Children of three to eight like to copy a drawing as it grows, but few parents can draw on demand. We need a card-reading drawing robot for the kitchen table. The child picks a card and gives it to the robot, which names the picture aloud and draws it line by line on loose paper with a felt marker. It should look like a friendly character, with the growing line in plain view. A child starts it, changes the loudness and swaps the marker; an adult charges it.

The cards and markers already exist, so their sizes are fixed. The robot will be used indoors at 10 to 35 °C, and will be pulled about by whatever sticks out.

| Target | Value |
|---|---|
| Volume | 60,000 a year |
| Factory cost | at most 16 dollars |
| Size when parked, marker fitted | at most 270 wide, 150 deep, 190 mm high |
| Mass with marker | at most 650 g |
| Drawing field | at least 70 x 60 mm |
| Line speed, anywhere in the field | at least 15 mm/s |
| Force on the nib | 0.2 to 0.6 N |
| Nib above the paper between strokes | at least 3 mm |
| Marker | 10.3 mm thick, 104.5 mm long, up to 10 g |
| Cards | 50 x 80 x 0.4 mm; eight black or white blocks, 5.6 mm apart, in a 5 mm band along one short edge |
| Running time | 2 hours a charge, at 3.5 W on average |
| Charging | USB-C, 5 V, at most 4 hours; plug body 12.8 x 7 mm |
| Pull on any part a child can grip | 67 N, nothing comes off |
| Safety | ASTM F963 |

## Design

**Reaching the paper**

The field decides the layout, so I start there. The robot stands behind the paper, and the line must stay in view. A gantry over the sheet is accurate, but a body about 100 mm deep plus 60 mm of travel makes 160 mm before any carriage, and the limit is 150. A single jointed arm folds away, but its second motor either rides at the elbow, with 41 g and five wires in a child's reach, or needs a belt through the arm. I choose a five-bar linkage: two shoulders in the body, two elbows, and the marker where the forearms meet. Both motors stay inside, and the robot seems to draw with both hands.

I put the shoulders 82 mm apart and 17 mm behind the body's middle, and the field from 90 to 150 mm ahead of that middle. The far corner is then sqrt(76² + 167²) = 183.5 mm from the opposite shoulder. Upper arms of 78.5 and forearms of 117 mm reach 195.5; a 100 mm forearm would stop at 178.5. The corners ask for 14° back and 59° forward of home. The stops allow 19° and 72°, which is enough for 80 x 70 mm.

At the forward stop the line from shoulder to elbow points 103° forward of sideways. A straight link would have to cut through the body's front corner. Each arm is therefore a short stub that leaves through the side, and a hooked upper arm that goes round the corner. The opening stays 43 x 21 mm, and a closed pocket, the bezel, keeps fingers from the gears.

**Turning the shoulders**

Cost points to small geared steppers that count steps from a moulded stop, with no encoders. One type serves all three drives. It gives 34 N mm at 90°/s. Driven directly, an arm would get about 32 N mm, while drag and friction ask for up to 27 by my estimate; too little is left to take up backlash. A gear stage of 72:18 gives 34 x 0.93 x 4 x 0.9 = 114 N mm at 22.5°/s. The elbow then moves at 31 mm/s. At the far corner, where it opens to 139°, at least 31 x sin 139° = 20 mm/s is left at the nib in any direction. A 6:1 stage would leave 13.5 and miss the target.

The teeth have 0.16 mm of backlash, which is 0.16 x 78.5 / 18 = 0.7 mm at the elbow, a visible wobble. A tension spring on each sector keeps the teeth on one flank. Spring, drag and friction together ask for an estimated 86 N mm at worst. With coils at 70 °C the motor gives about 97. That settles the driver: a Darlington type leaves 4.1 of the 5 V, or about 85 N mm hot, so I use low-drop MOS drivers.

Pinions and sectors are acetal, and the sectors turn on greased 3 mm steel pins. Each has 21 teeth, or 105°, for 91° of swing.

**Lifting the pen**

A lift motor at the marker would put another 0.4 N on a nib that may carry 0.6. Instead, both shoulder drives sit on one cradle, hinged at the back, and a cam under its front tilts everything. The cam raises the cradle 3.2 x sin 40° = 2.06 mm on a lever of 56.3, or 2.1°. At the near edge of the field, 131 mm from the hinge, that is 4.8 mm. I estimate that sag and play take 1 mm of it. The weight of cradle, arms and marker makes about 77 N mm round the hinge with the arms out, so the cam needs 77 / 56.3 x 3.2 = 4.4 N mm plus friction, against 32 available.

The pen comes down by its own weight and follows the paper. By the same estimate the nib carries 0.4 N at the far edge and 0.5 at the near one. Side play in the hinge would show in the line, so a spring draws the cradle against one cheek of the hinge and against the lift motor's post.

**Arms that get pulled**

The links are ABS, 7 mm high, cored from below with a zig-zag rib against twist. A level 67 N pull straightens the hook, whose bend lies 39.7 mm off the line of pull: 67 x 39.7 / 104 mm³ = 26 MPa, and near 30 with the rounded edges, against about 40 at yield. The corner of the socket between stub and arm may pass yield locally.

Each elbow is a 5 mm peg in a sleeve, held on a 15 mm thrust face by a spring of 3.2 N. It resists 3.2 x 7.5 = 24 N mm of tipping, against an estimated 15. At the pen, a hollow spigot on the left forearm runs in a sleeve on the right one, and a snapped acetal collar with a spring holds them together. A foam liner grips the marker, so a child changes it by pushing.

**Reading the card**

The code lies across the card's leading edge, so one sensor would have to travel sideways, and a camera needs distance and a costlier processor. Eight fixed infrared pairs read it at rest. The cradle fills the body, so the slot goes into a crest on the head. The card stops 36.5 mm below the crest's top and leaves 43.5 mm to hold. Louder, quieter, draw and power keys lie ahead of the slot. Eyes and mouth are milky PC light pipes through a near-black PC visor, and a 28 mm speaker sits behind one side grille.

**Supply and wiring**

Two hours at 3.5 W are 7 Wh. Three nickel AA cells of 2 Ah hold 7.2, which leaves no margin. One protected 18650 cell holds 3.7 x 2.2 = 8.1 Wh in 46 g. It lies low in the tub, under the drive. The lift motor's screws beside it end in blind holes.

The shoulder motors' leads hang in slack loops beside the cradle. One harness with a single 16-pin plug serves the head through a 37 x 14 mm slot in the neck. Only the three motors share a kind of plug.

**Moulding and assembly**

At 60,000 a year every plastic piece is injection moulded: ABS for shells, arms and frame, PC for visor and light pipes, acetal for gears, cam and collar. Most upright walls get 0.7° of draft. The body parts level through the arm openings and the head level through visor and grilles, so these pieces drop in and are trapped without screws. One tool makes both side panels, one both grilles, and two make all four eye arcs.

Panels, cell and port board go into the tub first, then the frame with lift motor and cradle, then each bezel with its stub and sector, the cover and the main board. The head is closed, screwed to neck and body top, held above the tub while its plug goes in, and fixed by four screws from below. The linkage is coupled last, with one screw an arm.

**Check against the brief**

- Volume: moulding suits 60,000 a year; cycle and assembly times must be worked out to show it.
- Cost: not costed; parts, tools and assembly must be priced against the 16 dollars before release. One stepper type, no encoders and shared tools serve it.
- Size parked: met, 241 x 128 x 170 mm.
- Mass: budget 490 g, at most about 560 g with cards and marker by estimate; to be weighed.
- Field: met, 80 x 70 mm.
- Line speed: met, 20 mm/s at the worst corner of the 70 x 60 field; the outermost corners of the 80 x 70 fall to 11.
- Nib force: estimated 0.4 to 0.5 N; to be tested.
- Nib clearance: about 3.8 mm at the near edge by estimate; to be tested. A marker pushed in 2 mm too far leaves about 1.8. That misses the 3 mm, and a higher lift would only let the marker go in further. So the program must lower the cradle to its parked height at every pause, and the table stops a new nib at the right depth. The resting nib may leave a dot on the drawing; whether children wait for a pause is to be tested.
- Marker and cards: met; the 50 x 0.4 mm card has a guide of 50.5 x 1.1 mm, the 10.3 mm marker a bore of 10.6 with a foam grip of 9.6.
- Loose paper: nothing clamps it yet; whether the nib drags it along is to be tested, and if so its edge must go under the base pad.
- Use at 10 to 35 °C: not shown; how hot coils and cell get in the closed body at 35 °C must be measured.
- Running time and power: 8.1 / 3.5 = 2.3 hours. Three motors and the logic already draw 3 x 0.95 + 0.66 = 3.5 W before converter losses, so the program must rest the lift's coils while the pen is down and the cam carries nothing. That leaves 2 x 0.95 + 0.66 = 2.6 W before the same losses. To be tested.
- Charging: 2.2 Ah at 1 A, under 3 hours by estimate; to be tested. The opening narrows to about 13 x 7.2 mm, under 0.1 mm a side round the plug; it must be widened to allow for moulding and the port's place.
- Pull of 67 N: not met by this sum; straight up at an elbow it bends the upper arm to about 67 x 35 / 46 mm³ = 51 MPa, past yield, and twists it at the socket with 67 x 54 = 3,600 N mm. Even a solid bar of 10 x 7 mm would see 3,600 / 112 mm³ = 32 MPa of shear there, against about 23 at yield for ABS, so filling the cores is not enough. Straight up at the pen, half the pull can bend each forearm beside its elbow to 67 / 2 x 107 / 45 mm³ = 80 MPa. Before release the section, material and joint of the forearms, the upper arms, their sockets and the stubs, which reach 67 x 40 / 64 mm³ = 42 MPa beside the shoulder, must be worked out to bear all of this, with the nib still under 0.6 N. To be tested, as is ASTM F963. The model still has the weaker forearms, upper arms, sockets and stubs. Crest and head still need their own sums for this pull.

Some weak spots stay open. The arms have no break-away, so a sideways wrench goes into the gears: 67 N at an elbow could put up to 67 x 78.5 / 18 = 292 N on an acetal tooth 3.2 mm wide, and strip it. A slip clutch must go between each pinion and its motor shaft, where homing on the sector's stops still finds the arm, and those stops must be made to bear the pull. Lost steps go unseen until the next homing, so each drawing must start with one. Hot motors keep only about a tenth in hand; if a 35 °C room takes it, they must be stronger. There is no separate stop button; a short press of the power key pauses. To change the cell, main board and drive must come out first; the buyer has yet to be asked if that will do.

design.py (build123d, millimetres) builds the pieces and their assembly, and ends with product, the parts list, where each made piece names the folder of its shop programs. Its other words: bodies: what moves as one, the first standing still; joins: how the copies of a body hold; joints: a tree, each at 0 in the pose drawn; after: joints that move first; flexible: thin and springy; stops: copies that meet at the end of a range; loops: pins that close a linkage; couples: gears, screws, belts and cables; followers: pushed along until they touch; springs: their two ends; cables: drawn only; order: each copy with the way it comes from, and how far; show: about six seconds of the product at work; beside: lies by the product; yearly: how many are made in a year; spec: the ratings, loads, sizes and flows of such a product; drives: what moves each axis; tools: tool points with their payload. Part 1 of 3:

FILE: design.py
"""Card-reading drawing robot: a five-bar linkage on a tilting cradle draws with a felt marker.

The robot faces -y; its own left arm is on +x.
"""
import math
from functools import cache

from build123d import *


# ---- Moulding and screws
WALL = 2
RIB = 1.2
DRAFT = 0.7  # on walls that look upright
GAP = 0.15  # round a piece that lies in an opening
PRESS, PRESS_S, GLUE = 0.09, 0.04, 0.1  # interference of hubs that carry torque and of trapped pins; play of glued seats
PILOT_S, CLEAR_S, BOSS_S = 1.75, 2.5, 4.4  # for 2.2 mm thread-forming screws
PILOT_L, CLEAR_L, BOSS_L = 2.3, 3.2, 5.8  # for 2.9 mm thread-forming screws
SINK_D, TUBE_D = 4.8, 7.2  # screw wells of the shells, at their narrow end

# ---- Body
BODY_W, BODY_D, BODY_CORNER = 109, 99, 31.5
PAD_W, PAD_D, PAD_R, PAD_T = 60, 50, 7, 1
BOTTOM_R, FLANK_R, DOME_R, CROWN_R = 24, 140, 43, 18.5
FLANK_TURN, DOME_TURN = 8.5, 39
WAIST_Z, SEAM_Z = 40, 59.5
FLOOR_T, TOP_T = 2.5, 1.8
TUB_INSET = 3.5  # from the waist to the foot of the drafted inside wall
PANEL_BACK, PANEL_SUNK, PANEL_BEVEL = 1.1, 0.4, 0.6  # wall behind a panel; its face below the skin; the edge round it
BELLY_R, BELLY_TOP, BELLY_END = 21, 52.5, 29
ARCH_R, ARCH_TOP, ARCH_END = 20, 26.5, 34
BODY_SCREWS = [(side * x, y) for x, y in ((40, -30), (34, 39.5)) for side in (1, -1)]
BODY_SCREW_Z = 55
WINDOW_Y, WINDOW_L, WINDOW_H, WINDOW_R = 9.3, 43, 21, 8
BEZEL_T, BEZEL_BACK, BEZEL_PROUD, BEZEL_FLANGE, BEZEL_EDGE = 1.7, 32.8, 0.3, 1.8, 0.8
NECK_D, NECK_Z, NECK_TOP = 69, 84, 100
NECK_SCREW_R, NECK_SLOT = 22, (37, 14, 4)  # the slot passes the plug of the head's harness

# ---- Head
HEAD_Z, HEAD_SPINE, HEAD_R = 125.5, 55, 28.6
HEAD_FLANK_R, HEAD_FLANK_TURN, HEAD_END_R = 520, 3, 22.5
FACE_Y = -37.3
HEAD_SCREWS = [(side * x, y) for x, y in ((15, -26.5), (20, 36.5)) for side in (1, -1)]
HEAD_SCREW_Z = 134
LIP_H, REVEAL = 1.8, 0.2
CEILING_Z = 151.4
VISOR_R, VISOR_T, VISOR_FLANGE = 21.5, 1.8, 1.7
EYE_X, EYE_R, STROKE, EYE_GAP, LENS_PROUD = 26, 11.5, 4.4, 3.2, 0.4
MOUTH_DROP, MOUTH_R, MOUTH_TURN = 14.5, 30, 29
GRILLE_R, GRILLE_T, GRILLE_HOLE = 17.2, 1.6, 1.3
GRILLE_RINGS = [(3.2, 8), (6.3, 15), (9.4, 23), (12.5, 31)]  # radius, holes
CREST_W, CREST_TOP, CREST_R, CREST_FOOT = 72.6, 170, 16.5, 146
CREST_FRONT, CREST_SEAM, CREST_BACK = 18.6, 26.2, 30.7
CREST_T, CREST_FACE_T = 1.6, 1.3
SLOT_W, SLOT_T = 68, 1.4
BUTTON_Y, BUTTON_TOP, BUTTON_PITCH = -6, 155.2, 21
BUTTON_FLOAT, BUTTON_FLANGE = 0.3, 1  # a button lies on its switch, this far under the ceiling
DRAW_BUTTON, SIDE_BUTTON = (24, 24, 5), (9, 18, 3.5)  # width, depth, corner
VOLUME_GAP = 0.4  # between the two volume buttons, which share the outline of one side button
CARD_W, CARD_L, CARD_T, CARD_R = 50, 80, 0.4, 4

# ---- Linkage
SHOULDER_X, SHOULDER_Y = 41, 17
UPPER_ARM, FOREARM, HOME = 78.5, 117, 31  # HOME: shoulder to elbow, degrees forward of sideways
SWING_BACK, SWING_FORWARD = 19, 72  # what the arm openings allow
ARM_Z, LINK_H, LINK_GAP = 60, 7, 0.2
LINK_TOP_R, LINK_FOOT_R = 2.7, 2
LINK_SIDE, TRUSS_PITCH, TRUSS_RIB = 2.35, 7, 2.3  # wall beside the cells under a link, their pitch, and the rib's share of it
FOREARM_W, HOOK_W, STUB_W, ELBOW_D = 9, 10, 9, 19
STUB_L, STUB_ANGLE, STUB_Z, STUB_TOP = 42, 17.5, 58, 66.4
DRUM_D, DRUM_OUT, DRUM_Z, DRUM_TOP = 15, 1.7, 52.5, 66.6  # DRUM_OUT: its middle, from the shoulder along the stub
ROOT_AHEAD = 2  # the stub's bar leaves the drum ahead of its middle, to pass the opening's rear corner
COUPLING_D, COUPLING_Z, COUPLING_TOP = 17, 57.5, 71
HOOK_ANGLE, HOOK_RUN, HOOK_R, HOOK_TURN = 3, 7.5, 23.5, 62
HOLDER_D, SLEEVE_Z = 21.6, 51.3
MARKER_D, MARKER_L, BARREL_Z = 10.3, 104.5, 18
RUN, PIN_RUN = 0.2, 0.1  # running play of plastic in plastic and on a steel pin; all pivots are greased
PEG_D, BEARING_D, BEARING_H, THRUST_D = 5, 8.6, 4.4, 15  # an elbow's peg, the sleeve round it, and the face on which the links lie
ELBOW_SEAT, FLANGE_D = 2.7, 7  # the peg's end over the lower link's foot, and the flange of its screw
SPIGOT_D, GROOVE_D, BEAD_H, LINER_D = 14.9, 14.1, 1.15, 12
COLLAR_D, COLLAR_H, COLLAR_FLOOR = 17.5, 3.6, 1.35
TENON_L, TENON_BACK, TENON_R, EYE_D, EYE_SEAT = 11.5, 5.5, 1.5, 6, 2.1  # the upper arm's end in the stub, and the eye for the stub's peg
# Springs that hold each pivot's faces together: 3.2 N bears 24 N mm at an elbow, where weight and the nib's drag give 15, and 1.4 N bears 15 N mm at the pen, where the drag gives 7
ELBOW_SPRING = {"wire": 0.5, "outer": 6.8, "active_coils": 2, "free_length": 5.5, "fitted_length": 3, "ends": "closed"}
PEN_SPRING = {"wire": 0.8, "outer": 17.1, "active_coils": 2, "free_length": 8.5, "fitted_length": 5.5, "ends": "closed"}

# ---- Drive, all
MODULE, PINION_TEETH, WHEEL_TEETH, SECTOR_TEETH, BACKLASH = 0.5, 18, 72, 21, 0.16
CRADLE_Z, GEAR_Z, GEAR_H = 38, 44, 3.2
PIN_D, SHOULDER_PIN_L, HINGE_PIN_L = 3, 32, 55
HUB_D, KEY_CORE, DOG_W, KEY_Z, KEY_TOP = 8.2, 5.8, 2.2, 60.3, 63.2
COVER_Z, COVER_T, COVER_POST_X = 70.8, 1.8, 9
HINGE_Y, HINGE_Z, LUG_X, LUG_T, CHEEK_T = 41.3, 41.2, 17.2, 3.5, 3.6
PEG_S, BEAK, BEAK_T = 2.4, 0.8, 1.1  # pegs for the hooks of springs
SPRING_Z, SPRING_ARM, ANCHOR = 49.6, 15, (30.5, -25.5)  # the springs that preload the gears
PULL_Y, PULL_Z, PULL_X = 27, 43.5, -22.4  # the spring that draws the cradle against its guides
NOSE_W, NOSE_Y, SPINE_H = 10.3, -20, 10
STOP_R, STOP_W, STOP_L = 14.5, 6, 3.8
LIFT_Y, CAM_R, CAM_THROW, CAM_TURN, CAM_BACK = -25, 6.5, 3.2, 40, 20
DECK_Z, MOTOR_WALL_T, MOTOR_POST, MOTOR_GRIP = 24, 4, 7.2, 6.2  # the lift motor's screws end in blind holes
FRAME_SCREWS = [(side * x, y) for x, y in ((43, -18), (7, 31)) for side in (1, -1)]
CELL_D, CELL_L, CELL_Y, CELL_Z = 18.6, 69, -6.5, 13.3
FOAM_W, FOAM_L, FOAM_R, FOAM_T, FOAM_X = 14, 8, 1, 2, 20

# ---- Boards, all
BOARD_T = 1.2
MAIN_Z = 56
MAIN_HALF = [(29, -42), (34, -37), (34, -15), (29, -15), (29, 9)]
MAIN_SCREWS = [(side * x, y) for x, y in ((30, -31), (23.5, -11.5)) for side in (1, -1)]
PORT_Z, PORT_W, PORT_FRONT, PORT_BACK, PORT_SCREWS = 18.5, 34, 34.4, 45, [(9.5, 39.5), (-9.5, 39.5)]
USB_W, USB_H, USB_RISE = 12.8, 7, 1.65  # opening for the overmould of a USB-C plug
LAMP_X, LAMP_D, LAMP_RISE = 9.5, 2, 0.6  # the charging lamps beside it
KEYS_Z, KEYS_W, KEYS_D, KEYS_SCREWS = 142.8, 54, 35, [(x, BUTTON_Y + y) for x in (20, -20) for y in (14, -14)]
LIGHT_Z, LIGHT_R, LENS_FLANGE, BAFFLE_T = 37.2, 18, 1, 1.4  # face board, forward of the head's middle
GUIDE_FLOOR, GUIDE_T, GUIDE_SCREWS = 133.5, 1.6, [(32, 12.5), (-32, 12.5)]
CODE_BITS, CODE_PITCH, CODE_BAND = 8, 5.6, 5
READER_Y, READER_W, READER_Z, READER_TOP, READER_SCREW_X = 17.5, 66, 113, 141, 29
SPEAKER_X, SPEAKER_SCREW_Y = 49, 17
# JST headers: pins, pitch, length beyond the pins, front, back, height; a pin's place is its footprint's
HEADERS = {**{f"XH{pins}": (pins, 2.5, 2.45, 3.4, 2.35, 7) for pins in (5, 4)}, **{f"PH{pins}": (pins, 2, 1.95, 2.8, 1.7, 6) for pins in (16, 7, 4, 3, 2)}}
# Only the three motors, whose plugs may be swapped without harm, share a kind of header
MAIN_HEADERS = {"left motor": ("XH5", 18, -36.5, 0), "right motor": ("XH5", -18, -36.5, 0), "lift motor": ("XH5", 0, -36.5, 0),
                "head": ("PH16", 7, 5, 0), "cell": ("PH2", -25, -3.4, -90), "port": ("XH4", -21.5, 5, 0)}  # kind, x, y, turn
KEYS_HEADER, LIGHT_HEADER, READER_HEADER = ("PH3", 0, 11, 0), ("PH4", 0, 6, 0), ("PH7", 0, 118, 0)
BRANCHES = {"keys": ["POWER", "KEYS", "GND"], "reader": ["GND", "+3V3", "IR_ON", "SELECT", "MOSI", "SCK", "CODE"],
            "face": ["+5V", "LEFT_EYE", "RIGHT_EYE", "MOUTH"], "speaker": ["SPK_P", "SPK_N"]}  # the head's harness, in the order of its plug's pins
PORT_LEADS = {"FULL": (-14.5, 38.5), "GND": (-5.2, 36.1), "VBUS": (5.2, 36.1), "CHARGING": (14.5, 38.5)}  # solder holes of the port board, likewise

# ---- The cards on the table: x, y, layer, turn; they lie flat in four layers
CARDS = {"Lilac card": (70, -67, 0, 13), "Blue card": (122, -60, 0, 11), "Pink card": (72, -104, 1, 31),
         "Yellow card": (91, -25, 1, 21), "Peach card": (102, -80, 2, 20), "Green card": (92, -82, 3, 17)}

# ---- Bought units, to their data sheets
MOTOR_CAN = 28  # can diameter
MOTOR_CAN_H = 19  # can height behind the ears' face
MOTOR_OFFSET = 8  # shaft axis from the can's centre
MOTOR_EAR_PITCH = 35  # between the two screw holes
MOTOR_WIDTH = 42  # width over the ears
MOTOR_EAR_W = 7  # ear width
MOTOR_EAR_T = 0.8  # ear thickness
MOTOR_HOLE = 4.2  # screw hole
MOTOR_BOSS = 9  # diameter of the shaft's boss
MOTOR_BOSS_H = 1.5  # height of the boss
MOTOR_SHAFT = 5  # shaft diameter
MOTOR_SHAFT_L = 10  # shaft end from the ears' face
MOTOR_FLATS = 3  # across the shaft's two flats
MOTOR_FLATS_L = 6  # length of the flats
MOTOR_BOX_W = 14.6  # width of the wire cover
MOTOR_BOX_OUT = 17  # wire cover's outer face from the can's centre
TACT_W = 6  # body, both ways
TACT_H = 5  # height of the button's top over the board
TACT_HB = 3.5  # height of the body over the board
TACT_BUTTON = 3.5  # button diameter
TACT_PY = 4.5  # terminals apart along y
TACT_LEG = 0.7  # terminal width
TACT_SPAN = 9  # width over the terminals
SPEAKER_D = 28  # outside diameter
SPEAKER_H = 5  # depth over all
SPEAKER_RIM = 2  # width of the gasket on the rim
SPEAKER_RIM_H = 0.6  # gasket thickness
SPEAKER_TRAY = 2.6  # basket depth, rim to floor
SPEAKER_FLOOR = 22  # diameter of the basket's floor
SPEAKER_CUP = 13.5  # magnet cup diameter
SPEAKER_VENT = 2.2  # vents in the floor

# ---- Places that follow from the sizes
SHOULDER = Vector(SHOULDER_X, SHOULDER_Y)
REACH = Vector(UPPER_ARM, 0).rotate(Axis.Z, -HOME)  # shoulder to elbow
COUPLING = Vector(STUB_L, 0).rotate(Axis.Z, STUB_ANGLE)  # shoulder to coupling
DRUM = Vector(DRUM_OUT, 0).rotate(Axis.Z, STUB_ANGLE)  # shoulder to the drum's middle
BAR = Edge.make_line((DRUM_OUT, -ROOT_AHEAD), (STUB_L, 0))  # the middle line of the stub's bar, with the coupling toward +x
ELBOW = SHOULDER + REACH
FOREARM_ANGLE = math.degrees(math.acos(ELBOW.X / FOREARM))
PEN_Y = ELBOW.Y - FOREARM * math.sin(math.radians(FOREARM_ANGLE))
RING_Z, LOW_Z = ARM_Z + LINK_H + LINK_GAP, ARM_Z - LINK_H - LINK_GAP  # undersides of the left and right forearm
FACE = Plane((0, 0, HEAD_Z), x_dir=(1, 0, 0), z_dir=(0, -1, 0))  # through the head's middle, looking forward
SIDE = Plane((0, 0, HEAD_Z), x_dir=(0, 1, 0), z_dir=(1, 0, 0))  # likewise, looking left
LOW = (Align.CENTER, Align.CENTER, Align.MIN)
RATIO = WHEEL_TEETH / PINION_TEETH
PINION = SHOULDER - Vector(MODULE * (PINION_TEETH + WHEEL_TEETH) / 2, 0)
EARS = [(PINION.X + MOTOR_OFFSET, PINION.Y + side * MOTOR_EAR_PITCH / 2) for side in (1, -1)]
SECTOR_HOME = 180 + (SWING_FORWARD - SWING_BACK) / 2  # the left sector's middle faces its pinion at half travel
SECTOR_SPAN = 360 * SECTOR_TEETH / WHEEL_TEETH
SPRING_PEG = SHOULDER + Vector(SPRING_ARM, 0).rotate(Axis.Z, SECTOR_HOME)
# The hooks go round the pegs; these two springs are drawn, and their free length counted, between the pegs
PRELOAD_SPRING = {"wire": 0.4, "outer": 4, "active_coils": 41, "free_length": 17.2, "fitted_length": round((SPRING_PEG - Vector(*ANCHOR)).length - PEG_S - BEAK, 2),
                  "initial_tension": 0.7, "ends": "hooks"}  # keeps the teeth on one flank over the whole drawing field
CRADLE_SPRING = {"wire": 0.5, "outer": 4, "active_coils": 25, "free_length": 13.5, "fitted_length": -PULL_X - PEG_S,
                 "ends": "hooks"}  # 3.9 N, of which 0.9 N at the nose, where the nib's drag gives 0.35
LIFT = Plane((0, LIFT_Y, CRADLE_Z - CAM_R), x_dir=(0, 0, -1), z_dir=(0, 1, 0))  # the lift motor's face
FLATS_Z = MOTOR_SHAFT_L - MOTOR_FLATS_L
NECK_SCREWS = [tuple(Vector(NECK_SCREW_R, 0).rotate(Axis.Z, 45 + 90 * k))[:2] for k in range(4)]
SLOT_Y = CREST_FRONT + CREST_FACE_T
CODE_Z = GUIDE_FLOOR + CODE_BAND / 2
CODE_X = [(k - (CODE_BITS - 1) / 2) * CODE_PITCH for k in range(CODE_BITS)]
USB_Z = PORT_Z + BOARD_T + USB_RISE
# Each board's own plane: its underside, with the parts toward the normal
MAIN, PORT = Plane.XY.offset(MAIN_Z), Plane.XY.offset(PORT_Z)
KEYS = Plane((0, BUTTON_Y, KEYS_Z))
SWITCH_AT = [(0, 0), (BUTTON_PITCH, SIDE_BUTTON[1] / 4), (BUTTON_PITCH, -SIDE_BUTTON[1] / 4), (-BUTTON_PITCH, 0)]  # draw, louder, quieter, power
LIGHT = FACE.offset(LIGHT_Z - BOARD_T)
READER = Plane((0, READER_Y - BOARD_T, 0), x_dir=(-1, 0, 0), z_dir=(0, 1, 0))


# ======================================================================== Shapes that the pieces share
def lean(height, draft=DRAFT):
    return abs(height) * math.tan(math.radians(draft))


def contour(start, heading, steps, inset=0):
    """A smooth profile in the XZ plane: each step is a length, or (radius, degrees) to the left. inset moves all of it to the left."""
    way = lambda a: Vector(math.cos(math.radians(a)), 0, math.sin(math.radians(a)))
    at, edges = Vector(start[0], 0, start[1]), []
    for step in steps:
        if isinstance(step, tuple):
            radius, turn = step
            centre = at + way(heading + 90) * radius
            edges.append(Edge.make_three_point_arc(*(centre + way(heading - 90 + turn * k) * (radius - inset) for k in (0, 0.5, 1))))
            at, heading = centre + way(heading - 90 + turn) * radius, heading + turn
        else:
            first = at + way(heading + 90) * inset
            edges.append(Edge.make_line(first, first + way(heading) * step))
            at += way(heading) * step
    return edges


def swept(plan, profile):
    """The solid that a profile (x outward from the outline, z up) gives when it runs round a smooth plan of lines and arcs."""
    plan, bands = plan.faces()[0], [[] for _ in profile]
    for edge in plan.outer_wire().edges():
        start, along = edge @ 0, edge % 0
        out = along.cross(Vector(0, 0, 1))
        out = -out if plan.is_inside(edge @ 0.5 + (edge % 0.5).cross(Vector(0, 0, 0.05))) else out
        place = Plane(start, x_dir=out, z_dir=(0, 0, 1)).location
        for band, part in zip(bands, profile):
            if edge.geom_type == GeomType.LINE:
                band.append(Face.extrude(part.moved(place), edge @ 1 - start))
            else:
                axis = Axis(edge.arc_center, (start - edge.arc_center).cross(along))
                band.append(Face.revolve(part.moved(place), math.degrees(edge.length / edge.radius), axis))
    caps = [Face(Wire([min(face.edges(), key=lambda e: abs((e @ 0.5).Z - z)) for face in band])) for band, z in ((bands[0], (profile[0] @ 0).Z), (bands[-1], (profile[-1] @ 1).Z))]
    return Solid(Shell([*caps, *(face for band in bands for face in band)])).fix()


def slab(x=(-200, 200), y=(-200, 200), z=(-200, 300)):
    (x0, x1), (y0, y1), (z0, z1) = sorted(x), sorted(y), sorted(z)
    return Solid.make_box(x1 - x0, y1 - y0, z1 - z0, Plane((x0, y0, z0)))


def post(at, root, tip, d, draft=DRAFT):
    """A drafted boss or core pin along z; d is its diameter at the tip."""
    place = Plane((*tuple(at)[:2], root), z_dir=(0, 0, math.copysign(1, tip - root)))
    if not draft:
        return Solid.make_cylinder(d / 2, abs(tip - root), place)
    return Solid.make_cone(d / 2 + lean(tip - root, draft), d / 2, abs(tip - root), place)


def bore(at, mouth, end, d, lead=0.3):
    """A straight hole along z with a lead-in at its mouth."""
    return post(at, mouth, end, d, 0) + post(at, mouth, mouth + math.copysign(lead, end - mouth), d, 45)


def pilot(at, mouth, end, d):
    """A drafted hole for a thread-forming screw, with a lead-in; d is its diameter half way down."""
    half = lean(end - mouth, 0.6)
    return post(at, mouth, end, d - half, 0.6) + post(at, mouth, mouth + math.copysign(0.3, end - mouth), d + half - 0.1, 45)


def rib(x, y, root, tip, draft=DRAFT):
    """A drafted rib or block along z; x and y are its spans at the tip."""
    (x0, x1), (y0, y1) = sorted(x), sorted(y)
    ring = lambda more, z: Wire.make_polygon([(x0 - more, y0 - more, z), (x1 + more, y0 - more, z), (x1 + more, y1 + more, z), (x0 - more, y1 + more, z)])
    return Solid.make_loft([ring(lean(tip - root, draft), root), ring(0, tip)], ruled=True)


def drafted_plate(corners, foot, top, draft=1.5):
    """A plate whose outline, given anticlockwise at its foot, narrows upward."""
    ring = [Vector(*corner, foot) for corner in corners]
    inward = [(b - a).normalized().rotate(Axis.Z, 90) for a, b in zip(ring, ring[1:] + ring[:1])]
    upper = [at + (m + n) * lean(top - foot, draft) / (1 + m.dot(n)) + Vector(0, 0, top - foot) for at, m, n in zip(ring, inward[-1:] + inward, inward)]
    return Solid.make_loft([Wire.make_polygon(ring), Wire.make_polygon(upper)], ruled=True)


def drafted(plan, root, tip, draft=DRAFT):
    """A smooth plan, true at the root, drawn along z; it narrows toward the tip."""
    ends = sorted([(root, 0), (tip, -lean(tip - root, draft))])
    return swept(plan, [Edge.make_line(*((x, 0, z) for z, x in ends))])


@cache
def rounded(width, depth, corner):
    with BuildSketch() as plan:
        RectangleRounded(width, depth, corner)
    return plan.sketch


@cache
def stadium(spine, radius):
    with BuildSketch() as plan:
        SlotCenterToCenter(spine, 2 * radius)
    return plan.sketch


def barrel(d, foot, waist, top, foot_r, top_r):
    """A round boss with rounded edges, widest at its waist."""
    with BuildPart() as boss:
        with BuildSketch(Plane.XZ) as half:
            Polygon((0, foot), (d / 2 - lean(waist - foot), foot), (d / 2, waist), (d / 2 - lean(top - waist), top), (0, top), align=None)
            for level, radius in ((0, foot_r), (-1, top_r)):
                fillet(half.vertices().group_by(Axis.Y)[level].sort_by(Axis.X)[-1], radius)
        revolve(axis=Axis.Z)
    return boss.part


# ======================================================================== The skin
@cache
def body_skin(inset=0):
    """The body: a rounded bottom, flanks that swell to the waist, and a dome."""
    rise = WAIST_Z - PAD_T - BOTTOM_R + lean(BOTTOM_R) - lean(FLANK_R)
    steps = [(BOTTOM_R, 90 - DRAFT), rise, (FLANK_R, FLANK_TURN), (DOME_R, DOME_TURN), (CROWN_R, 80 - FLANK_TURN - DOME_TURN)]
    return swept(rounded(BODY_W, BODY_D, BODY_CORNER), contour((-BOTTOM_R - lean(rise), PAD_T), 0, steps, inset))


@cache
def tub_room(grow=0, top=SEAM_Z + 1):
    """The inside of the tub, drafted all the way to the seam."""
    radius = BOTTOM_R - FLOOR_T
    steps = [(radius, 90 - DRAFT), top - PAD_T - BOTTOM_R + lean(radius)]
    return swept(rounded(BODY_W, BODY_D, BODY_CORNER), contour((-TUB_INSET - radius, PAD_T + FLOOR_T), 0, steps, -grow))


def arch(plane, radius, top, start, draft=0):
    """A round-headed opening, open below, from start outward along the plane's normal."""
    plan = stadium(60, radius).rotate(Axis.Z, 90).translate((0, top - radius - 30))
    return plane * drafted(plan, start, 70, draft)


def belly_arch(more=0, draft=0):
    return arch(Plane.XZ, BELLY_R + more, BELLY_TOP + more, BELLY_END - more, draft)


def side_arch(more=0, draft=0):
    return arch(Plane.YZ, ARCH_R + more, ARCH_TOP + more, ARCH_END - more, draft)


def window(more=0, inner=BEZEL_BACK, outer=70):
    """The left arm opening, along x; it narrows inward."""
    more += lean(outer - BODY_W / 2)
    return Plane((0, WINDOW_Y, SEAM_Z), x_dir=(0, 1, 0), z_dir=(1, 0, 0)) * drafted(rounded(WINDOW_L + 2 * more, WINDOW_H + 2 * more, WINDOW_R + more), outer, inner)


@cache
def head_skin(inset=0):
    """The head: a capsule, the same fore and aft, cut flat for the face."""
    sin, cos = (f(math.radians(HEAD_FLANK_TURN)) for f in (math.sin, math.cos))
    tail, tail_angle = 7, 6  # the back closes with a shallow cone
    a = math.radians(tail_angle)
    x = -HEAD_FLANK_R * (1 - cos) - HEAD_END_R * (cos - math.sin(a)) - tail * math.cos(a)
    z = -HEAD_FLANK_R * sin - HEAD_END_R * (math.cos(a) - sin) - tail * math.sin(a)
    steps = [tail, (HEAD_END_R, 90 - tail_angle - HEAD_FLANK_TURN), (HEAD_FLANK_R, 2 * HEAD_FLANK_TURN), (HEAD_END_R, 45)]
    capsule = FACE * swept(stadium(HEAD_SPINE, HEAD_R), contour((x, z), tail_angle, steps, inset))
    y, back = FACE_Y + inset, lean(40)
    front = Wire.make_polygon([(-70, y, HEAD_Z), (-70, y + back, HEAD_Z + 40), (-70, y - 30, HEAD_Z + 40), (-70, y - 30, HEAD_Z - 40), (-70, y + back, HEAD_Z - 40)])
    return capsule - Solid.extrude(Face(front), (140, 0, 0))


@cache
def visor_skin(inset=0, back=30):
    """The visor's bulge about the face plane's normal, from its skirt to its middle."""
    steps = [-FACE_Y - back - 1.8, (10.5, 62), (35, 26)]
    return swept(stadium(HEAD_SPINE, VISOR_R), contour((lean(steps[0] - 2, 1), back), 91, steps, inset))


@cache
def eye_arc(more=0):
    """The upper arc of an eye, about the eye's centre."""
    with BuildSketch() as plan:
        Circle(EYE_R + STROKE / 2 + more)
        Circle(EYE_R - STROKE / 2 - more, mode=Mode.SUBTRACT)
        split(bisect_by=Plane.XZ.offset(more - EYE_GAP / 2), keep=Keep.BOTTOM)
        fillet(plan.vertices(), max(1.5 + more, 0.5))
    return plan.sketch


@cache
def mouth_arc(more=0):
    with BuildSketch() as plan:
        with BuildLine():
            smile = CenterArc((0, MOUTH_R - MOUTH_DROP), MOUTH_R, 270 - MOUTH_TURN / 2, MOUTH_TURN)
        SlotArc(smile, STROKE + 2 * more)
    return plan.sketch


def lens_plans(more=0):
    """Seen from the front: the upper eye arc at +x and the one at -x (each twice, half a turn apart), and the mouth."""
    return [eye_arc(more).translate((EYE_X, 0)), eye_arc(more).translate((-EYE_X, 0)), mouth_arc(more)]


def crest_skin(root, tip, inset=0, draft=1):
    """The crest from y = root to y = tip, narrowing toward the tip."""
    plan = rounded(CREST_W - 2 * inset, 80 - 2 * inset, CREST_R - inset).translate((0, CREST_TOP - 40))
    return Plane.XZ * drafted(plan, -root, -tip, draft)


def link(plan, foot, height=LINK_H):
    """A link with rounded edges, widest where its lower rounding ends."""
    flank = height - LINK_FOOT_R - LINK_TOP_R
    return swept(plan, contour((-LINK_FOOT_R, foot), 0, [(LINK_FOOT_R, 91), flank, (LINK_TOP_R, 89)]))


@cache
def hook_path():
    """The middle line of the left upper arm, from the coupling to the elbow, about the shoulder."""
    with BuildLine() as path:
        run = PolarLine(COUPLING, HOOK_RUN, HOOK_ANGLE)
        bend = JernArc(run @ 1, run % 1, HOOK_R, -HOOK_TURN)
        TangentArc(bend @ 1, REACH, tangent=bend % 1)
    return Wire(path.edges())


def blended(path, width, boss_at):
    """The plan of a link along a path, blended into its elbow boss."""
    with BuildSketch() as plan:
        make_face(path.offset_2d(width / 2).edges())
        with Locations(boss_at):
            Circle(ELBOW_D / 2)
        corners = [v for v in plan.vertices() if abs((Vector(v) - boss_at).length - ELBOW_D / 2) < 0.01 and abs(path.distance_to(v) - width / 2) < 0.01]
        fillet(corners, 2)
    return plan.sketch


def hook_skin():
    return link(blended(hook_path(), HOOK_W, REACH), ARM_Z)


def forearm_skin(foot):
    """About the elbow, toward +x; it is blended into the elbow's boss and into the wall of the pen holder."""
    with BuildSketch() as plan:
        with Locations((FOREARM / 2, 0)):
            SlotCenterToCenter(FOREARM, FOREARM_W)
        Circle(ELBOW_D / 2)
        with Locations((FOREARM, 0)):
            Circle(HOLDER_D / 2 - 0.3)
        fillet(plan.vertices().filter_by_position(Axis.X, 1, ELBOW_D / 2 - 0.1), 2)
        fillet(plan.vertices().filter_by_position(Axis.X, FOREARM / 2, FOREARM), 3)
    return link(plan.sketch, foot)


def stub_skin():
    """About the shoulder, toward +x: drum, bar and coupling boss."""
    waist = STUB_Z + LINK_FOOT_R
    bar = Plane(BAR @ 0.5, x_dir=BAR % 0.5, z_dir=(0, 0, 1)) * link(stadium(BAR.length, STUB_W / 2), STUB_Z, STUB_TOP - STUB_Z)
    drum = barrel(DRUM_D, DRUM_Z, waist, DRUM_TOP, 0.5, LINK_TOP_R)
    boss = barrel(COUPLING_D, COUPLING_Z, waist, COUPLING_TOP, 1.2, 3)
    return bar + drum.rotate(Axis.Z, 180).translate((DRUM_OUT, 0)) + boss.rotate(Axis.Z, 90).translate((STUB_L, 0))


def meeting(edges, *solids):
    """Those of the edges that lie in the skin of each solid."""
    return [edge for edge in edges if all(solid.shells()[0].distance_to(edge @ 0.5) < 0.01 for solid in solids)]


def both(solid):
    return [solid, solid.mirror(Plane.YZ)]


def whole(half):
    """A symmetric outline from its points on the +x side."""
    return [*half, *((-x, y) for x, y in reversed(half))]


def screw_wells(places, head_z, through=5):
    """Wells for screws that go in from below, with their clearance holes."""
    return [post(at, head_z - 60, head_z, SINK_D, 0.55) + post(at, head_z - 1, head_z + through, CLEAR_S, 0) for at in places]


# ======================================================================== Body
def usb_opening():
    return Plane((0, 0, USB_Z), x_dir=(-1, 0, 0), z_dir=(0, 1, 0)) * drafted(rounded(USB_W + 1, USB_H + 1, 3), 80, PORT_BACK - 0.5)


def lamp_holes():
    return both(Plane.XZ * post((LAMP_X, PORT_Z + BOARD_T + LAMP_RISE), -80, 0.5 - PORT_BACK, LAMP_D, 0))


def neck_slot(z0, z1):
    return Solid.extrude(rounded(*NECK_SLOT).face().translate((0, 0, z0)), (0, 0, z1 - z0))


@cache
def bezel_flange(more=0):
    """The part of the left bezel that lies behind the shells' wall."""
    behind = lambda inset: (tub_room(-inset) & slab(z=(0, SEAM_Z))) + (body_skin(TOP_T + inset) & slab(z=(SEAM_Z, 99)))
    return (behind(0.1 - more) & window(BEZEL_FLANGE + more, 40)) - behind(1.4 + more)


def make_body_tub():
    clip, top = tub_room(0.6, SEAM_Z + 5), BODY_SCREW_Z + WALL
    front, rear, end = CELL_Y - CELL_D / 2 - 0.25, CELL_Y + CELL_D / 2 + 0.25, CELL_L / 2 + 0.3
    with BuildPart() as inside:  # what stands on the floor
        add([post(at, 0, top, TUBE_D, 0.55) for at in BODY_SCREWS])
        for x, y in BODY_SCREWS[2:]:  # the rear tubes are tied to the wall
            add(rib((-2, 2), (0, 9), 0, top - 1).rotate(Axis.Z, -math.copysign(27, x)).translate((x, y)))
        add([post(at, 0, DECK_Z, BOSS_L) for at in FRAME_SCREWS])
        add([post(at, 0, PORT_Z, BOSS_S) for at in PORT_SCREWS])
        for y, high in ((front - RIB, DECK_Z - 2), (rear, CELL_Z + 3)):  # the cell's trough; its front wall screens the cell from the lift motor's post
            add(rib((-end - 2, end + 2), (y, y + RIB), 0, high))
        for side in (1, -1):
            add(rib((side * FOAM_X, side * (FOAM_X + RIB)), (front - 0.5, rear + 0.5), 0, CELL_Z - 4))  # saddles of the cell
            add(rib((side * end, side * (end + RIB)), (front - 0.5, rear + 0.5), 0, CELL_Z + 3))
            for y in (-1, 6):  # ribs that hold the bezel's flange against the wall
                add(rib((side * 48.4, side * 55), (y, y + 0.9), 10, SEAM_Z - WINDOW_H / 2 - 0.2, 0.55))
        add(Plane.YZ * post((CELL_Y, CELL_Z), -CELL_L / 2, CELL_L / 2, CELL_D, 0), mode=Mode.SUBTRACT)
        add(both(rib((49.6, 60), (-5, 12), SEAM_Z, SEAM_Z - WINDOW_H / 2 - BEZEL_FLANGE - 0.3)), mode=Mode.SUBTRACT)
        add(clip, mode=Mode.INTERSECT)
    with BuildPart() as tub:
        add(body_skin())
        split(bisect_by=Plane.XY.offset(SEAM_Z), keep=Keep.BOTTOM)
        add(tub_room(), mode=Mode.SUBTRACT)
        for recess in (belly_arch(GAP), *both(side_arch(GAP))):
            add(recess - tub_room(PANEL_BACK), mode=Mode.SUBTRACT)
            chamfer(meeting(tub.edges(), body_skin(), recess), PANEL_BEVEL)
        add(both(window(GAP, 44)), mode=Mode.SUBTRACT)
        add([usb_opening(), *lamp_holes()], mode=Mode.SUBTRACT)
        add(inside.part)
        add(screw_wells(BODY_SCREWS, BODY_SCREW_Z), mode=Mode.SUBTRACT)
        add([pilot(at, DECK_Z, DECK_Z - 14, PILOT_L) for at in FRAME_SCREWS], mode=Mode.SUBTRACT)
        add([pilot(at, PORT_Z, PORT_Z - 8, PILOT_S) for at in PORT_SCREWS], mode=Mode.SUBTRACT)
    return tub.part


def neck_well(floor, mouth, more=0):
    return post((0, 0), mouth, floor, NECK_D + 2 * (0.35 + more), 1)


def make_body_top():
    clip, seat = body_skin(TOP_T / 2), BODY_SCREW_Z + WALL
    plan, edge = rounded(BODY_W, BODY_D, BODY_CORNER), TUB_INSET - lean(SEAM_Z - PAD_T - BOTTOM_R) + GAP
    with BuildPart() as tongue:  # locates in the tub, except at the arm openings
        add(swept(plan, [Edge.make_line((-edge - 0.2, 0, SEAM_Z - 2.5), (-edge + 0.6, 0, SEAM_Z + 25))]))
        add(swept(plan, [Edge.make_line((-edge - 1.4, 0, SEAM_Z - 3), (-edge - 1.9, 0, SEAM_Z + 26))]), mode=Mode.SUBTRACT)
        add(both(rib((22, 70), (-17, 70), SEAM_Z - 5, SEAM_Z + 30)), mode=Mode.SUBTRACT)
    with BuildPart() as inside:
        add(tongue.part)
        add([post(at, 95, seat, BOSS_S) for at in BODY_SCREWS])
        add(neck_well(NECK_Z - TOP_T, 99, TOP_T))
        add(clip, mode=Mode.INTERSECT)
    with BuildPart() as top:
        add(body_skin())
        split(bisect_by=Plane.XY.offset(SEAM_Z), keep=Keep.TOP)
        add(body_skin(TOP_T), mode=Mode.SUBTRACT)
        add(both(window(GAP, 40)), mode=Mode.SUBTRACT)
        add(inside.part)
        add(neck_well(NECK_Z, 99), mode=Mode.SUBTRACT)
        add(rib((-1, 1), (NECK_D / 2 - 4, NECK_D / 2 + 1), NECK_Z - 1, NECK_Z + 1.2))  # key of the neck
        add(rib((-13, 25), (NECK_SLOT[1] / 2 + 0.8, NECK_SLOT[1] / 2 + 0.8 + RIB), NECK_Z - 1, SEAM_Z + 1, 0.55))  # keeps the harness's slack from the gears
        add([neck_slot(NECK_Z - 3, NECK_Z + 1), *(post(at, NECK_Z + 1, NECK_Z - 3, CLEAR_L, 0) for at in NECK_SCREWS)], mode=Mode.SUBTRACT)
        add([pilot(at, seat, seat + (16 if at[1] < 0 else 12), PILOT_S) for at in BODY_SCREWS], mode=Mode.SUBTRACT)
    return top.part


def panel(outline):
    with BuildPart() as piece:
        add(body_skin(PANEL_SUNK))
        add(outline, mode=Mode.INTERSECT)
        add(tub_room(PANEL_BACK), mode=Mode.SUBTRACT)
    return piece.part


def make_belly_panel():
    return panel(belly_arch(draft=DRAFT))


def make_side_panel():
    return panel(side_arch(draft=DRAFT))


def bezel_room():
    return window(-BEZEL_T, BEZEL_BACK + RIB)


def bezel_hole(z0, z1):
    return post((SHOULDER_X, SHOULDER_Y + 0.2), z0, z1, HUB_D + 1.8, 0)


@cache
def make_left_bezel():
    """A pocket that lines the arm opening and keeps fingers from the gears."""
    with BuildPart() as bezel:
        add(window())
        add(body_skin(-BEZEL_PROUD), mode=Mode.INTERSECT)
        add(bezel_room(), mode=Mode.SUBTRACT)
        fillet(meeting(bezel.edges(), body_skin(-BEZEL_PROUD), bezel_room()), BEZEL_EDGE)
        add(bezel_flange() - window(-BEZEL_T / 2))
        add(bezel_hole(40, 80), mode=Mode.SUBTRACT)  # for the sector's shaft and the cover's boss
    return bezel.part


def mirrored(part):
    with BuildPart() as other:
        add(part)
        mirror(about=Plane.YZ, mode=Mode.REPLACE)
    return other.part


def make_right_bezel():
    return mirrored(make_left_bezel())


def make_neck():
    with BuildPart() as neck:
        add(post((0, 0), NECK_Z, NECK_TOP, NECK_D - 0.3))
        add(post((0, 0), NECK_Z, NECK_TOP - TOP_T, NECK_D - 0.3 - 2 * TOP_T), mode=Mode.SUBTRACT)
        add([post(at, NECK_TOP - 1, NECK_Z, BOSS_L + 0.4) for at in NECK_SCREWS])
        add([post(at, NECK_TOP, NECK_Z, CLEAR_L, 0.55) for at in NECK_SCREWS], mode=Mode.SUBTRACT)
        add(neck_slot(NECK_Z, NECK_TOP), mode=Mode.SUBTRACT)
        add(rib((-1.15, 1.15), (NECK_D / 2 - 3, NECK_D), NECK_Z, NECK_Z + 1.4), mode=Mode.SUBTRACT)  # keyway
        add(post((0, NECK_SCREW_R), NECK_TOP - 1, NECK_TOP + 1.6, 2.8))  # clocks the head
    return neck.part


def make_base_pad():
    with BuildPart() as pad:
        extrude(rounded(PAD_W, PAD_D, PAD_R), PAD_T)
    return pad.part


# ======================================================================== Head
def visor_opening():
    return FACE * drafted(stadium(HEAD_SPINE, VISOR_R + GAP), 33, 70, 0)


def grille_opening():
    return SIDE * post((0, 0), 42, 80, 2 * (GRILLE_R + GAP), 0)


def head_lip(outer, inner, front):
    """A band between two insets of the head's outline at the seam, behind y = front."""
    band = lambda inset: Solid.extrude((head_skin(inset) & slab(z=(0, HEAD_Z))).faces().sort_by(Axis.Z)[-1], (0, 0, LIP_H))
    return band(outer) - band(inner) - slab(y=(-60, front))


def head_half(way):
    """What both shells share: the wall, its openings, and the ribs that stand behind the flanges of visor and grilles."""
    level = lambda drop: HEAD_Z + way * drop
    with BuildPart() as ribs:
        y = FACE_Y + WALL + 0.35 + 1.3 + GAP
        add([rib((x - RIB / 2, x + RIB / 2), (y, y + 4), level(30), level(VISOR_R + 0.2)) for x in (-22, 22)])
        add([part for y in (-5, 5) for part in both(rib((40, 44.4), (y - RIB / 2, y + RIB / 2), level(30), level(GRILLE_R - 0.8)))])
        add(head_skin(WALL / 2), mode=Mode.INTERSECT)
    with BuildPart() as half:
        add(head_skin())
        split(bisect_by=Plane.XY.offset(HEAD_Z + REVEAL * (way > 0)), keep=Keep.TOP if way > 0 else Keep.BOTTOM)
        add(head_skin(WALL), mode=Mode.SUBTRACT)
        if way < 0:
            add(head_lip(WALL / 2 + 0.03, WALL - 0.05, -32) - slab(y=(-GRILLE_R - 1, GRILLE_R + 1)))
        else:
            add(head_lip(WALL / 2 - 0.07, WALL + 1, -32.2), mode=Mode.SUBTRACT)
        add([visor_opening(), *both(grille_opening())], mode=Mode.SUBTRACT)
        add(ribs.part)
    return half.part


def make_lower_head():
    with BuildPart() as inside:
        add(neck_well(NECK_TOP + TOP_T, 90, TOP_T))
        add([post(at, 90, HEAD_SCREW_Z + WALL, TUBE_D, 0.55) for at in HEAD_SCREWS])
        add([post(at, NECK_TOP + 1, NECK_TOP + 8.5, BOSS_L) for at in NECK_SCREWS])
        add(head_skin(WALL / 2), mode=Mode.INTERSECT)
    with BuildPart() as shell:
        add(head_half(-1))
        add(inside.part)
        add(neck_well(NECK_TOP, 90), mode=Mode.SUBTRACT)
        add([neck_slot(NECK_TOP - 1, NECK_TOP + 3), post((0, NECK_SCREW_R), NECK_TOP - 1, NECK_TOP + 3, 3.1, 0)], mode=Mode.SUBTRACT)
        add([pilot(at, NECK_TOP, NECK_TOP + 9, PILOT_L) for at in NECK_SCREWS], mode=Mode.SUBTRACT)
        add(screw_wells(HEAD_SCREWS, HEAD_SCREW_Z), mode=Mode.SUBTRACT)
    return shell.part


def top_openings():
    """The buttons' holes and the crest's, narrowing upward."""
    holes = [drafted(rounded(w + 0.5, d + 0.5, r + 0.25), CEILING_Z - 1, 160).translate((x, BUTTON_Y))
             for x, (w, d, r) in ((0, DRAW_BUTTON), (BUTTON_PITCH, SIDE_BUTTON), (-BUTTON_PITCH, SIDE_BUTTON))]
    return [*holes, rib((-CREST_W / 2 - GAP, CREST_W / 2 + GAP), (CREST_FRONT - 0.1, CREST_BACK + 0.1), CREST_FOOT, 156)]


def make_upper_head():
    seat, keys = HEAD_SCREW_Z + WALL, KEYS_Z + BOARD_T
    with BuildPart() as inside:
        add(rib((-28.5, 28.5), (BUTTON_Y - 17, CREST_FRONT + 1), 160, CEILING_Z))
        add([post(at, 160, z, BOSS_S) for places, z in ((HEAD_SCREWS, seat), (KEYS_SCREWS, keys), (GUIDE_SCREWS, CREST_FOOT)) for at in places])
        add(head_skin(WALL / 2), mode=Mode.INTERSECT)
    with BuildPart() as shell:
        add(head_half(1))
        add(inside.part)
        add(top_openings(), mode=Mode.SUBTRACT)
        add([pilot(at, seat, seat + 10.5, PILOT_S) for at in HEAD_SCREWS], mode=Mode.SUBTRACT)
        add([pilot(at, z, CEILING_Z + 0.3, PILOT_S) for places, z in ((KEYS_SCREWS, keys), (GUIDE_SCREWS, CREST_FOOT)) for at in places], mode=Mode.SUBTRACT)
    return shell.part


VISOR_SEAT = -FACE_Y - WALL - 0.35  # front of the visor's flange, forward of the head's middle
BAFFLE_TOP = LIGHT_Z + LENS_FLANGE + BAFFLE_T


def five_lenses(more):
    plans = lens_plans(more)
    return [*plans, *(plan.rotate(Axis.Z, 180) for plan in plans[:2])]


def visor_windows():
    return [drafted(plan, BAFFLE_TOP, 52) for plan in five_lenses(0.1)]


def make_visor():
    """About the face plane, as are the lenses and the baffle."""
    with BuildPart() as bosses:
        add([post((x, 0), 52, BAFFLE_TOP, BOSS_S) for x in (EYE_X, -EYE_X)])
        add(visor_skin(VISOR_T / 2), mode=Mode.INTERSECT)
    with BuildPart() as visor:
        add(visor_skin())
        split(bisect_by=Plane.XY.offset(VISOR_SEAT - 0.5), keep=Keep.TOP)
        add(drafted(stadium(HEAD_SPINE, VISOR_R + VISOR_FLANGE), VISOR_SEAT - 1.3, VISOR_SEAT))
        add(visor_skin(VISOR_T), mode=Mode.SUBTRACT)
        add(visor_windows(), mode=Mode.SUBTRACT)
        add(bosses.part)
        add([pilot((x, 0), BAFFLE_TOP, BAFFLE_TOP + 6.8, PILOT_S) for x in (EYE_X, -EYE_X)], mode=Mode.SUBTRACT)
    return visor.part


def lens(kind):
    """A hollow light pipe that stands over its LEDs on the face board."""
    plan = lambda more: lens_plans(more)[kind]
    with BuildPart() as pipe:
        add(drafted(plan(0), LIGHT_Z, 52))
        add(visor_skin(-LENS_PROUD), mode=Mode.INTERSECT)
        extrude(plan(0.7).translate((0, 0, LIGHT_Z)), LENS_FLANGE)
        add(drafted(plan(-1), LIGHT_Z, 52) & visor_skin(1), mode=Mode.SUBTRACT)
    return pipe.part


def make_eye_lens_a():
    return lens(0)


def make_eye_lens_b():
    return lens(1)


def make_mouth_lens():
    return lens(2)


def make_light_baffle():
    floor = LIGHT_Z + LENS_FLANGE
    with BuildPart() as baffle:
        add(drafted(stadium(HEAD_SPINE, LIGHT_R + 0.2), floor, BAFFLE_TOP))
        for x in (EYE_X, -EYE_X):
            add(post((x, 0), floor + 0.5, BAFFLE_TOP + 2, 2 * EYE_R + STROKE + 2.3))  # collar round an eye
            add(post((x, 0), BAFFLE_TOP + 2, BAFFLE_TOP, 2 * EYE_R - STROKE - 2.4), mode=Mode.SUBTRACT)
            add(post((x, 0), floor + 0.5, LIGHT_Z, BOSS_S + 1))
            add(post((x, 0), 30, 50, CLEAR_S, 0), mode=Mode.SUBTRACT)
        add([drafted(plan, floor, 52) for plan in five_lenses(0.12)], mode=Mode.SUBTRACT)
        extrude(rounded(10, 3.5, 1).translate((*LIGHT_HEADER[1:3], floor)), BAFFLE_T, mode=Mode.SUBTRACT)  # room for the header's pins
    return baffle.part


def grille_holes():
    return [post(Vector(radius, 0).rotate(Axis.Z, 360 * k / count), 45, 70, GRILLE_HOLE, 0) for radius, count in GRILLE_RINGS for k in range(count)]


@cache
def head_side(inset):
    """The head's skin about the side plane, as are the grille and the speaker's clamp."""
    return SIDE.to_local_coords(head_skin(inset))


def make_grille():
    rim = SPEAKER_X - SPEAKER_RIM_H - 0.5
    with BuildPart() as seat:  # for the speaker
        add(post((0, 0), 60, rim + 0.2, SPEAKER_D + 2.6))
        add([post((y, 0), 60, rim, BOSS_S) for y in (SPEAKER_SCREW_Y, -SPEAKER_SCREW_Y)])
        add(post((0, 0), rim, 60, SPEAKER_D - 1.6), mode=Mode.SUBTRACT)
        add(head_side(WALL + 0.6), mode=Mode.INTERSECT)
    with BuildPart() as grille:
        add(head_side(0) & post((0, 0), 42, 58, 2 * GRILLE_R - 0.3))
        add(head_side(WALL + 0.05) & post((0, 0), 40, 58, 2 * GRILLE_R + 3.6))  # flange
        add(head_side(WALL + 1.3), mode=Mode.SUBTRACT)
        add(seat.part)
        add(post((0, 0), rim - 3, SPEAKER_X, SPEAKER_D + 0.2), mode=Mode.SUBTRACT)
        add(head_side(GRILLE_T) & post((0, 0), SPEAKER_X, 60, SPEAKER_D - 1.4), mode=Mode.SUBTRACT)
        add(grille_holes(), mode=Mode.SUBTRACT)
        add([pilot((y, 0), rim, rim + 5.6, PILOT_S) for y in (SPEAKER_SCREW_Y, -SPEAKER_SCREW_Y)], mode=Mode.SUBTRACT)
    return grille.part


def make_speaker_clamp():
    with BuildPart() as clamp:
        with BuildSketch():
            Circle(SPEAKER_D / 2 + 0.8)
            SlotCenterToCenter(2 * SPEAKER_SCREW_Y, BOSS_S + 0.8)
            Circle(SPEAKER_D / 2 - 1.9, mode=Mode.SUBTRACT)
            with GridLocations(2 * SPEAKER_SCREW_Y, 0, 2, 1):
                Circle(CLEAR_S / 2, mode=Mode.SUBTRACT)
        extrude(amount=GRILLE_T)
    return clamp.part


CREST_PEGS = [(31.5, 149), (-31.5, 149)]  # x, z

def card_mouth():
    """The slot through the crest's top; it widens upward."""
    return rib((-SLOT_W / 2, SLOT_W / 2), (SLOT_Y, SLOT_Y + SLOT_T), CREST_TOP + 25, CREST_TOP - 13.5)


def make_crest_front():
    with BuildPart() as crest:
        add(crest_skin(CREST_SEAM, CREST_FRONT))
        fillet(crest.faces().sort_by(Axis.Y)[0].edges(), 0.3)
        add(crest_skin(CREST_SEAM, SLOT_Y, CREST_T), mode=Mode.SUBTRACT)
        split(bisect_by=Plane.XY.offset(CREST_FOOT), keep=Keep.TOP)
        add(Plane.XZ * rib((-26, 26), (CEILING_Z - 1.2, CEILING_Z - 0.05), -CREST_FRONT - 0.5, -CREST_FRONT + 2.5))  # lip under the head's ceiling
        with BuildSketch(Plane.XZ.offset(-SLOT_Y)):  # funnel for the card
            x = CARD_W / 2 + 0.4
            Polygon((x, CREST_FOOT), (x + RIB, CREST_FOOT), (x + RIB, 151), (34.7, 155), (34.7, 156.2), (x, 151.7), align=None)
            mirror(about=Plane.YZ)
        extrude(amount=-2.5)
        add([Plane.XZ * post(at, -SLOT_Y + 0.5, -CREST_SEAM, 4.2) for at in CREST_PEGS])
        add([Plane.XZ * bore(at, -CREST_SEAM, -SLOT_Y - 0.5, 2.2) for at in CREST_PEGS], mode=Mode.SUBTRACT)
        add(card_mouth(), mode=Mode.SUBTRACT)
    return crest.part


def make_crest_back():
    inner = CREST_BACK - CREST_T
    with BuildPart() as crest:
        add(crest_skin(CREST_SEAM, CREST_BACK))
        fillet(crest.faces().sort_by(Axis.Y)[-1].edges(), 0.8)
        add(crest_skin(CREST_SEAM, inner, CREST_T), mode=Mode.SUBTRACT)
        split(bisect_by=Plane.XY.offset(CREST_FOOT), keep=Keep.TOP)
        add([Plane.XZ * rib((x - 0.55, x + 0.55), (CREST_FOOT + 0.5, CREST_TOP - 3.2), -inner - 0.5, -SLOT_Y - SLOT_T) for x in (-16, 0, 16)])  # back of the card's way
        for at in CREST_PEGS:
            add(Plane.XZ * post(at, -inner - 0.5, -CREST_SEAM, 3.4))
            add(Plane.XZ * (post(at, -CREST_SEAM, -CREST_SEAM + 3.6, 2.2 - GLUE, 0) + post(at, -CREST_SEAM + 3.6, -CREST_SEAM + 4, 1.4 - GLUE, 45)))
    return crest.part


GUIDE_Y = SLOT_Y + SLOT_T / 2  # middle of the card's way
READER_SCREW_Z = CODE_Z + 1.5


def guide_slot():
    half = CARD_W / 2 + 0.25
    return rib((-half, half), (GUIDE_Y - 0.55, GUIDE_Y + 0.55), CREST_FOOT + 1, GUIDE_FLOOR) + rib((-half, half), (GUIDE_Y - 0.55, GUIDE_Y + 0.55), CREST_FOOT + 1, CREST_FOOT - 2.5, 15)


def code_windows():
    return [slab((x - 2, x + 2), (10, GUIDE_Y), (CODE_Z - 1.8, CODE_Z + 1.8)) for x in CODE_X]


def reader_holes():
    return both(Plane.XZ * pilot((READER_SCREW_X, READER_SCREW_Z), -READER_Y, -READER_Y - 7, PILOT_S))


def make_card_guide():
    plate = CREST_FOOT - WALL
    with BuildPart() as guide:
        with BuildSketch(Plane.XY.offset(plate)):
            Polygon(*whole([(28.5, 14), (28.5, 9.5), (35.5, 9.5), (35.5, 27)]), align=None)
            with Locations(*GUIDE_SCREWS):
                Circle(CLEAR_S / 2, mode=Mode.SUBTRACT)
        extrude(amount=WALL)
        add(rib((-CARD_W / 2 - 2, CARD_W / 2 + 2), (GUIDE_Y - 0.6 - GUIDE_T, GUIDE_Y + 0.6 + GUIDE_T), plate, GUIDE_FLOOR - GUIDE_T))
        add(both(rib((READER_SCREW_X - 2.4, READER_SCREW_X + 2.4), (READER_Y - 1, READER_Y + 5.6), plate, READER_SCREW_Z - 2.6)))
        add(slab(y=(0, READER_Y), z=(120, plate)), mode=Mode.SUBTRACT)
        add([guide_slot(), *code_windows()], mode=Mode.SUBTRACT)
        add(reader_holes(), mode=Mode.SUBTRACT)
    return guide.part


BUTTON_FOOT = CEILING_Z - BUTTON_FLOAT - BUTTON_FLANGE


@cache
def button_plan(size, more=0, half=False):
    """The outline of a button, or of the rear one of a pair."""
    width, depth, corner = size
    with BuildSketch() as plan:
        RectangleRounded(width + 2 * more, depth + 2 * more, corner + more)
        if half:
            split(bisect_by=Plane.XZ.offset(min(more, 0.1) - VOLUME_GAP / 2), keep=Keep.BOTTOM)
            fillet(plan.vertices().group_by(Axis.Y)[0], 0.8)
    return plan.sketch


def button(size, half=False):
    foot, under = BUTTON_FOOT, BUTTON_TOP - 1.6
    with BuildPart() as key:
        add(drafted(button_plan(size, 0, half), foot + 0.5, BUTTON_TOP))
        fillet(key.faces().sort_by(Axis.Z)[-1].edges(), 0.5)
        extrude(button_plan(size, 1, half).translate((0, 0, foot)), BUTTON_FLANGE, dir=(0, 0, 1))  # flange
        add(drafted(button_plan(size, -1.2, half), foot, under), mode=Mode.SUBTRACT)
        add(post((0, SWITCH_AT[1][1] if half else 0), under, KEYS_Z + BOARD_T + TACT_H, 2.6))  # stem
    return key.part


def make_draw_button():
    return button(DRAW_BUTTON)


def make_side_button():
    return button(SIDE_BUTTON)


def make_volume_button():
    return button(SIDE_BUTTON, half=True)


# ======================================================================== Drive
def teeth(count, drawn, thick):
    """The outline of involute teeth (20 degrees) about +x: all of a wheel's, or those of a sector, closed through its centre."""
    pitch = MODULE * count / 2
    base, tip, root = pitch * math.cos(math.radians(20)), pitch + MODULE, pitch - 1.25 * MODULE
    involute = lambda r: math.tan(a := math.acos(min(base / r, 1))) - a
    half = lambda r: math.degrees(thick / (2 * pitch) + involute(pitch) - involute(r))
    at = lambda r, a: Vector(r, 0).rotate(Axis.Z, a)
    edges, step, low = [], 360 / count, max(base, root)
    for middle in (step * (k - (drawn - 1) / 2 * (drawn < count)) for k in range(drawn)):
        for side in (-1, 1):
            edges.append(Edge.make_three_point_arc(*(at(r, middle + side * half(r)) for r in (low, (low + tip) / 2, tip))))
            edges.append(Edge.make_line(at(root, middle + side * half(low)), at(root, middle + side * step / 2)))
            if low > root:
                edges.append(Edge.make_line(at(low, middle + side * half(low)), at(root, middle + side * half(low))))
        edges.append(Edge.make_line(at(tip, middle - half(tip)), at(tip, middle + half(tip))))
    if drawn < count:
        edges += [Edge.make_line((0, 0), at(root, side * step * drawn / 2)) for side in (-1, 1)]
    face = Face(Wire.combine(edges)[0])
    return face if face.normal_at().Z > 0 else -face


TOOTH = math.pi * MODULE / 2 - BACKLASH / 2


def flatted(d, flats, z0, z1):
    """A round with two flats along x."""
    return post((0, 0), z0, z1, d, 0) & slab(y=(-flats / 2, flats / 2))


def dogs(less, top):
    """The sector's key: four dogs round a core, along x and y."""
    half = (DOG_W - less) / 2
    return (post((0, 0), KEY_Z, top, HUB_D - less / 2, 0) & (slab(y=(-half, half)) + slab(x=(-half, half)))) + post((0, 0), KEY_Z, top, KEY_CORE - less / 2, 0)


def motor_seat(z0, z1):
    """Bore for the stepper's 5 mm shaft with its two flats, with a lead-in."""
    d, flats = MOTOR_SHAFT - PRESS, MOTOR_FLATS - PRESS
    return flatted(d, flats, z0, z1) + (post((0, 0), z0, z0 + 0.3, d, 45) & rib((-4, 4), (-flats / 2, flats / 2), z0, z0 + 0.3, 45))


def make_pinion():
    with BuildPart() as pinion:
        extrude(teeth(PINION_TEETH, PINION_TEETH, TOOTH), MOTOR_FLATS_L)
        add(motor_seat(0, MOTOR_FLATS_L), mode=Mode.SUBTRACT)
    return pinion.part


def spring_peg(foot, level, sides=(1,)):
    """A peg for a hook that lies at z = level, with a beak over it toward each of sides along y."""
    under = level + 0.4
    return post((0, 0), foot, under + BEAK_T, PEG_S - 0.1, 1) + [slab((-0.7, 0.7), (0, side * (PEG_S / 2 + BEAK)), (under, under + BEAK_T)) for side in sides]


def beak_window(floor, level, side=1, width=3.2):
    """The way by which the mould's core reaches the underside of a beak."""
    return rib((-width / 2, width / 2), (side * (PEG_S / 2 - 0.1), side * (PEG_S / 2 + BEAK + 0.4)), floor, level + 0.4)


def sector_windows():
    return [beak_window(GEAR_Z, SPRING_Z, side, 1.4).translate((SPRING_ARM, 0)) for side in (1, -1)]


def make_sector():
    top = GEAR_Z + GEAR_H
    with BuildPart() as sector:
        extrude(teeth(WHEEL_TEETH, SECTOR_TEETH, TOOTH).translate((0, 0, GEAR_Z)), GEAR_H)
        with BuildSketch(Plane.XY.offset(top)) as pocket:
            Circle(MODULE * WHEEL_TEETH / 2 - 2.4)
            Circle(HUB_D / 2 + 2, mode=Mode.SUBTRACT)
            Polygon((2.2, 0), *(Vector(2.2, 0) + Vector(30, 0).rotate(Axis.Z, a) for a in (-SECTOR_SPAN / 2, 0, SECTOR_SPAN / 2)), align=None, mode=Mode.INTERSECT)
            with Locations((SPRING_ARM, 0)):
                Circle(3.8, mode=Mode.SUBTRACT)  # leaves a pad for the peg
            fillet(pocket.vertices(), 0.8)
        extrude(amount=-1.5, mode=Mode.SUBTRACT)
        add(post((0, 0), GEAR_Z, KEY_Z, HUB_D + 0.2))
        add(dogs(0, KEY_TOP))
        chamfer(sector.faces().sort_by(Axis.Z)[-1].edges(), 0.3)
        add(spring_peg(top, SPRING_Z, (1, -1)).translate((SPRING_ARM, 0)))  # two beaks, since one sector serves both sides
        add(sector_windows(), mode=Mode.SUBTRACT)
        add([bore((0, 0), GEAR_Z, top, PIN_D + PIN_RUN), post((0, 0), KEY_TOP, top, PIN_D + RUN, 0.6)], mode=Mode.SUBTRACT)  # it runs on the pin here, and in the stub
    return sector.part


def hinge_bore(x0, x1, d):
    return Plane.YZ * bore((HINGE_Y, HINGE_Z), x0, x1, d)


def lug_bore():
    return hinge_bore(LUG_X + LUG_T, LUG_X - 0.5, PIN_D + PIN_RUN)


def hollow(at, foot, top):
    """Cores a tall screw post from below."""
    return post(at, foot, top - 10.5, 2.3, 0.55)


ANCHOR_PEG = Pos(ANCHOR) * Rot(0, 0, 180)
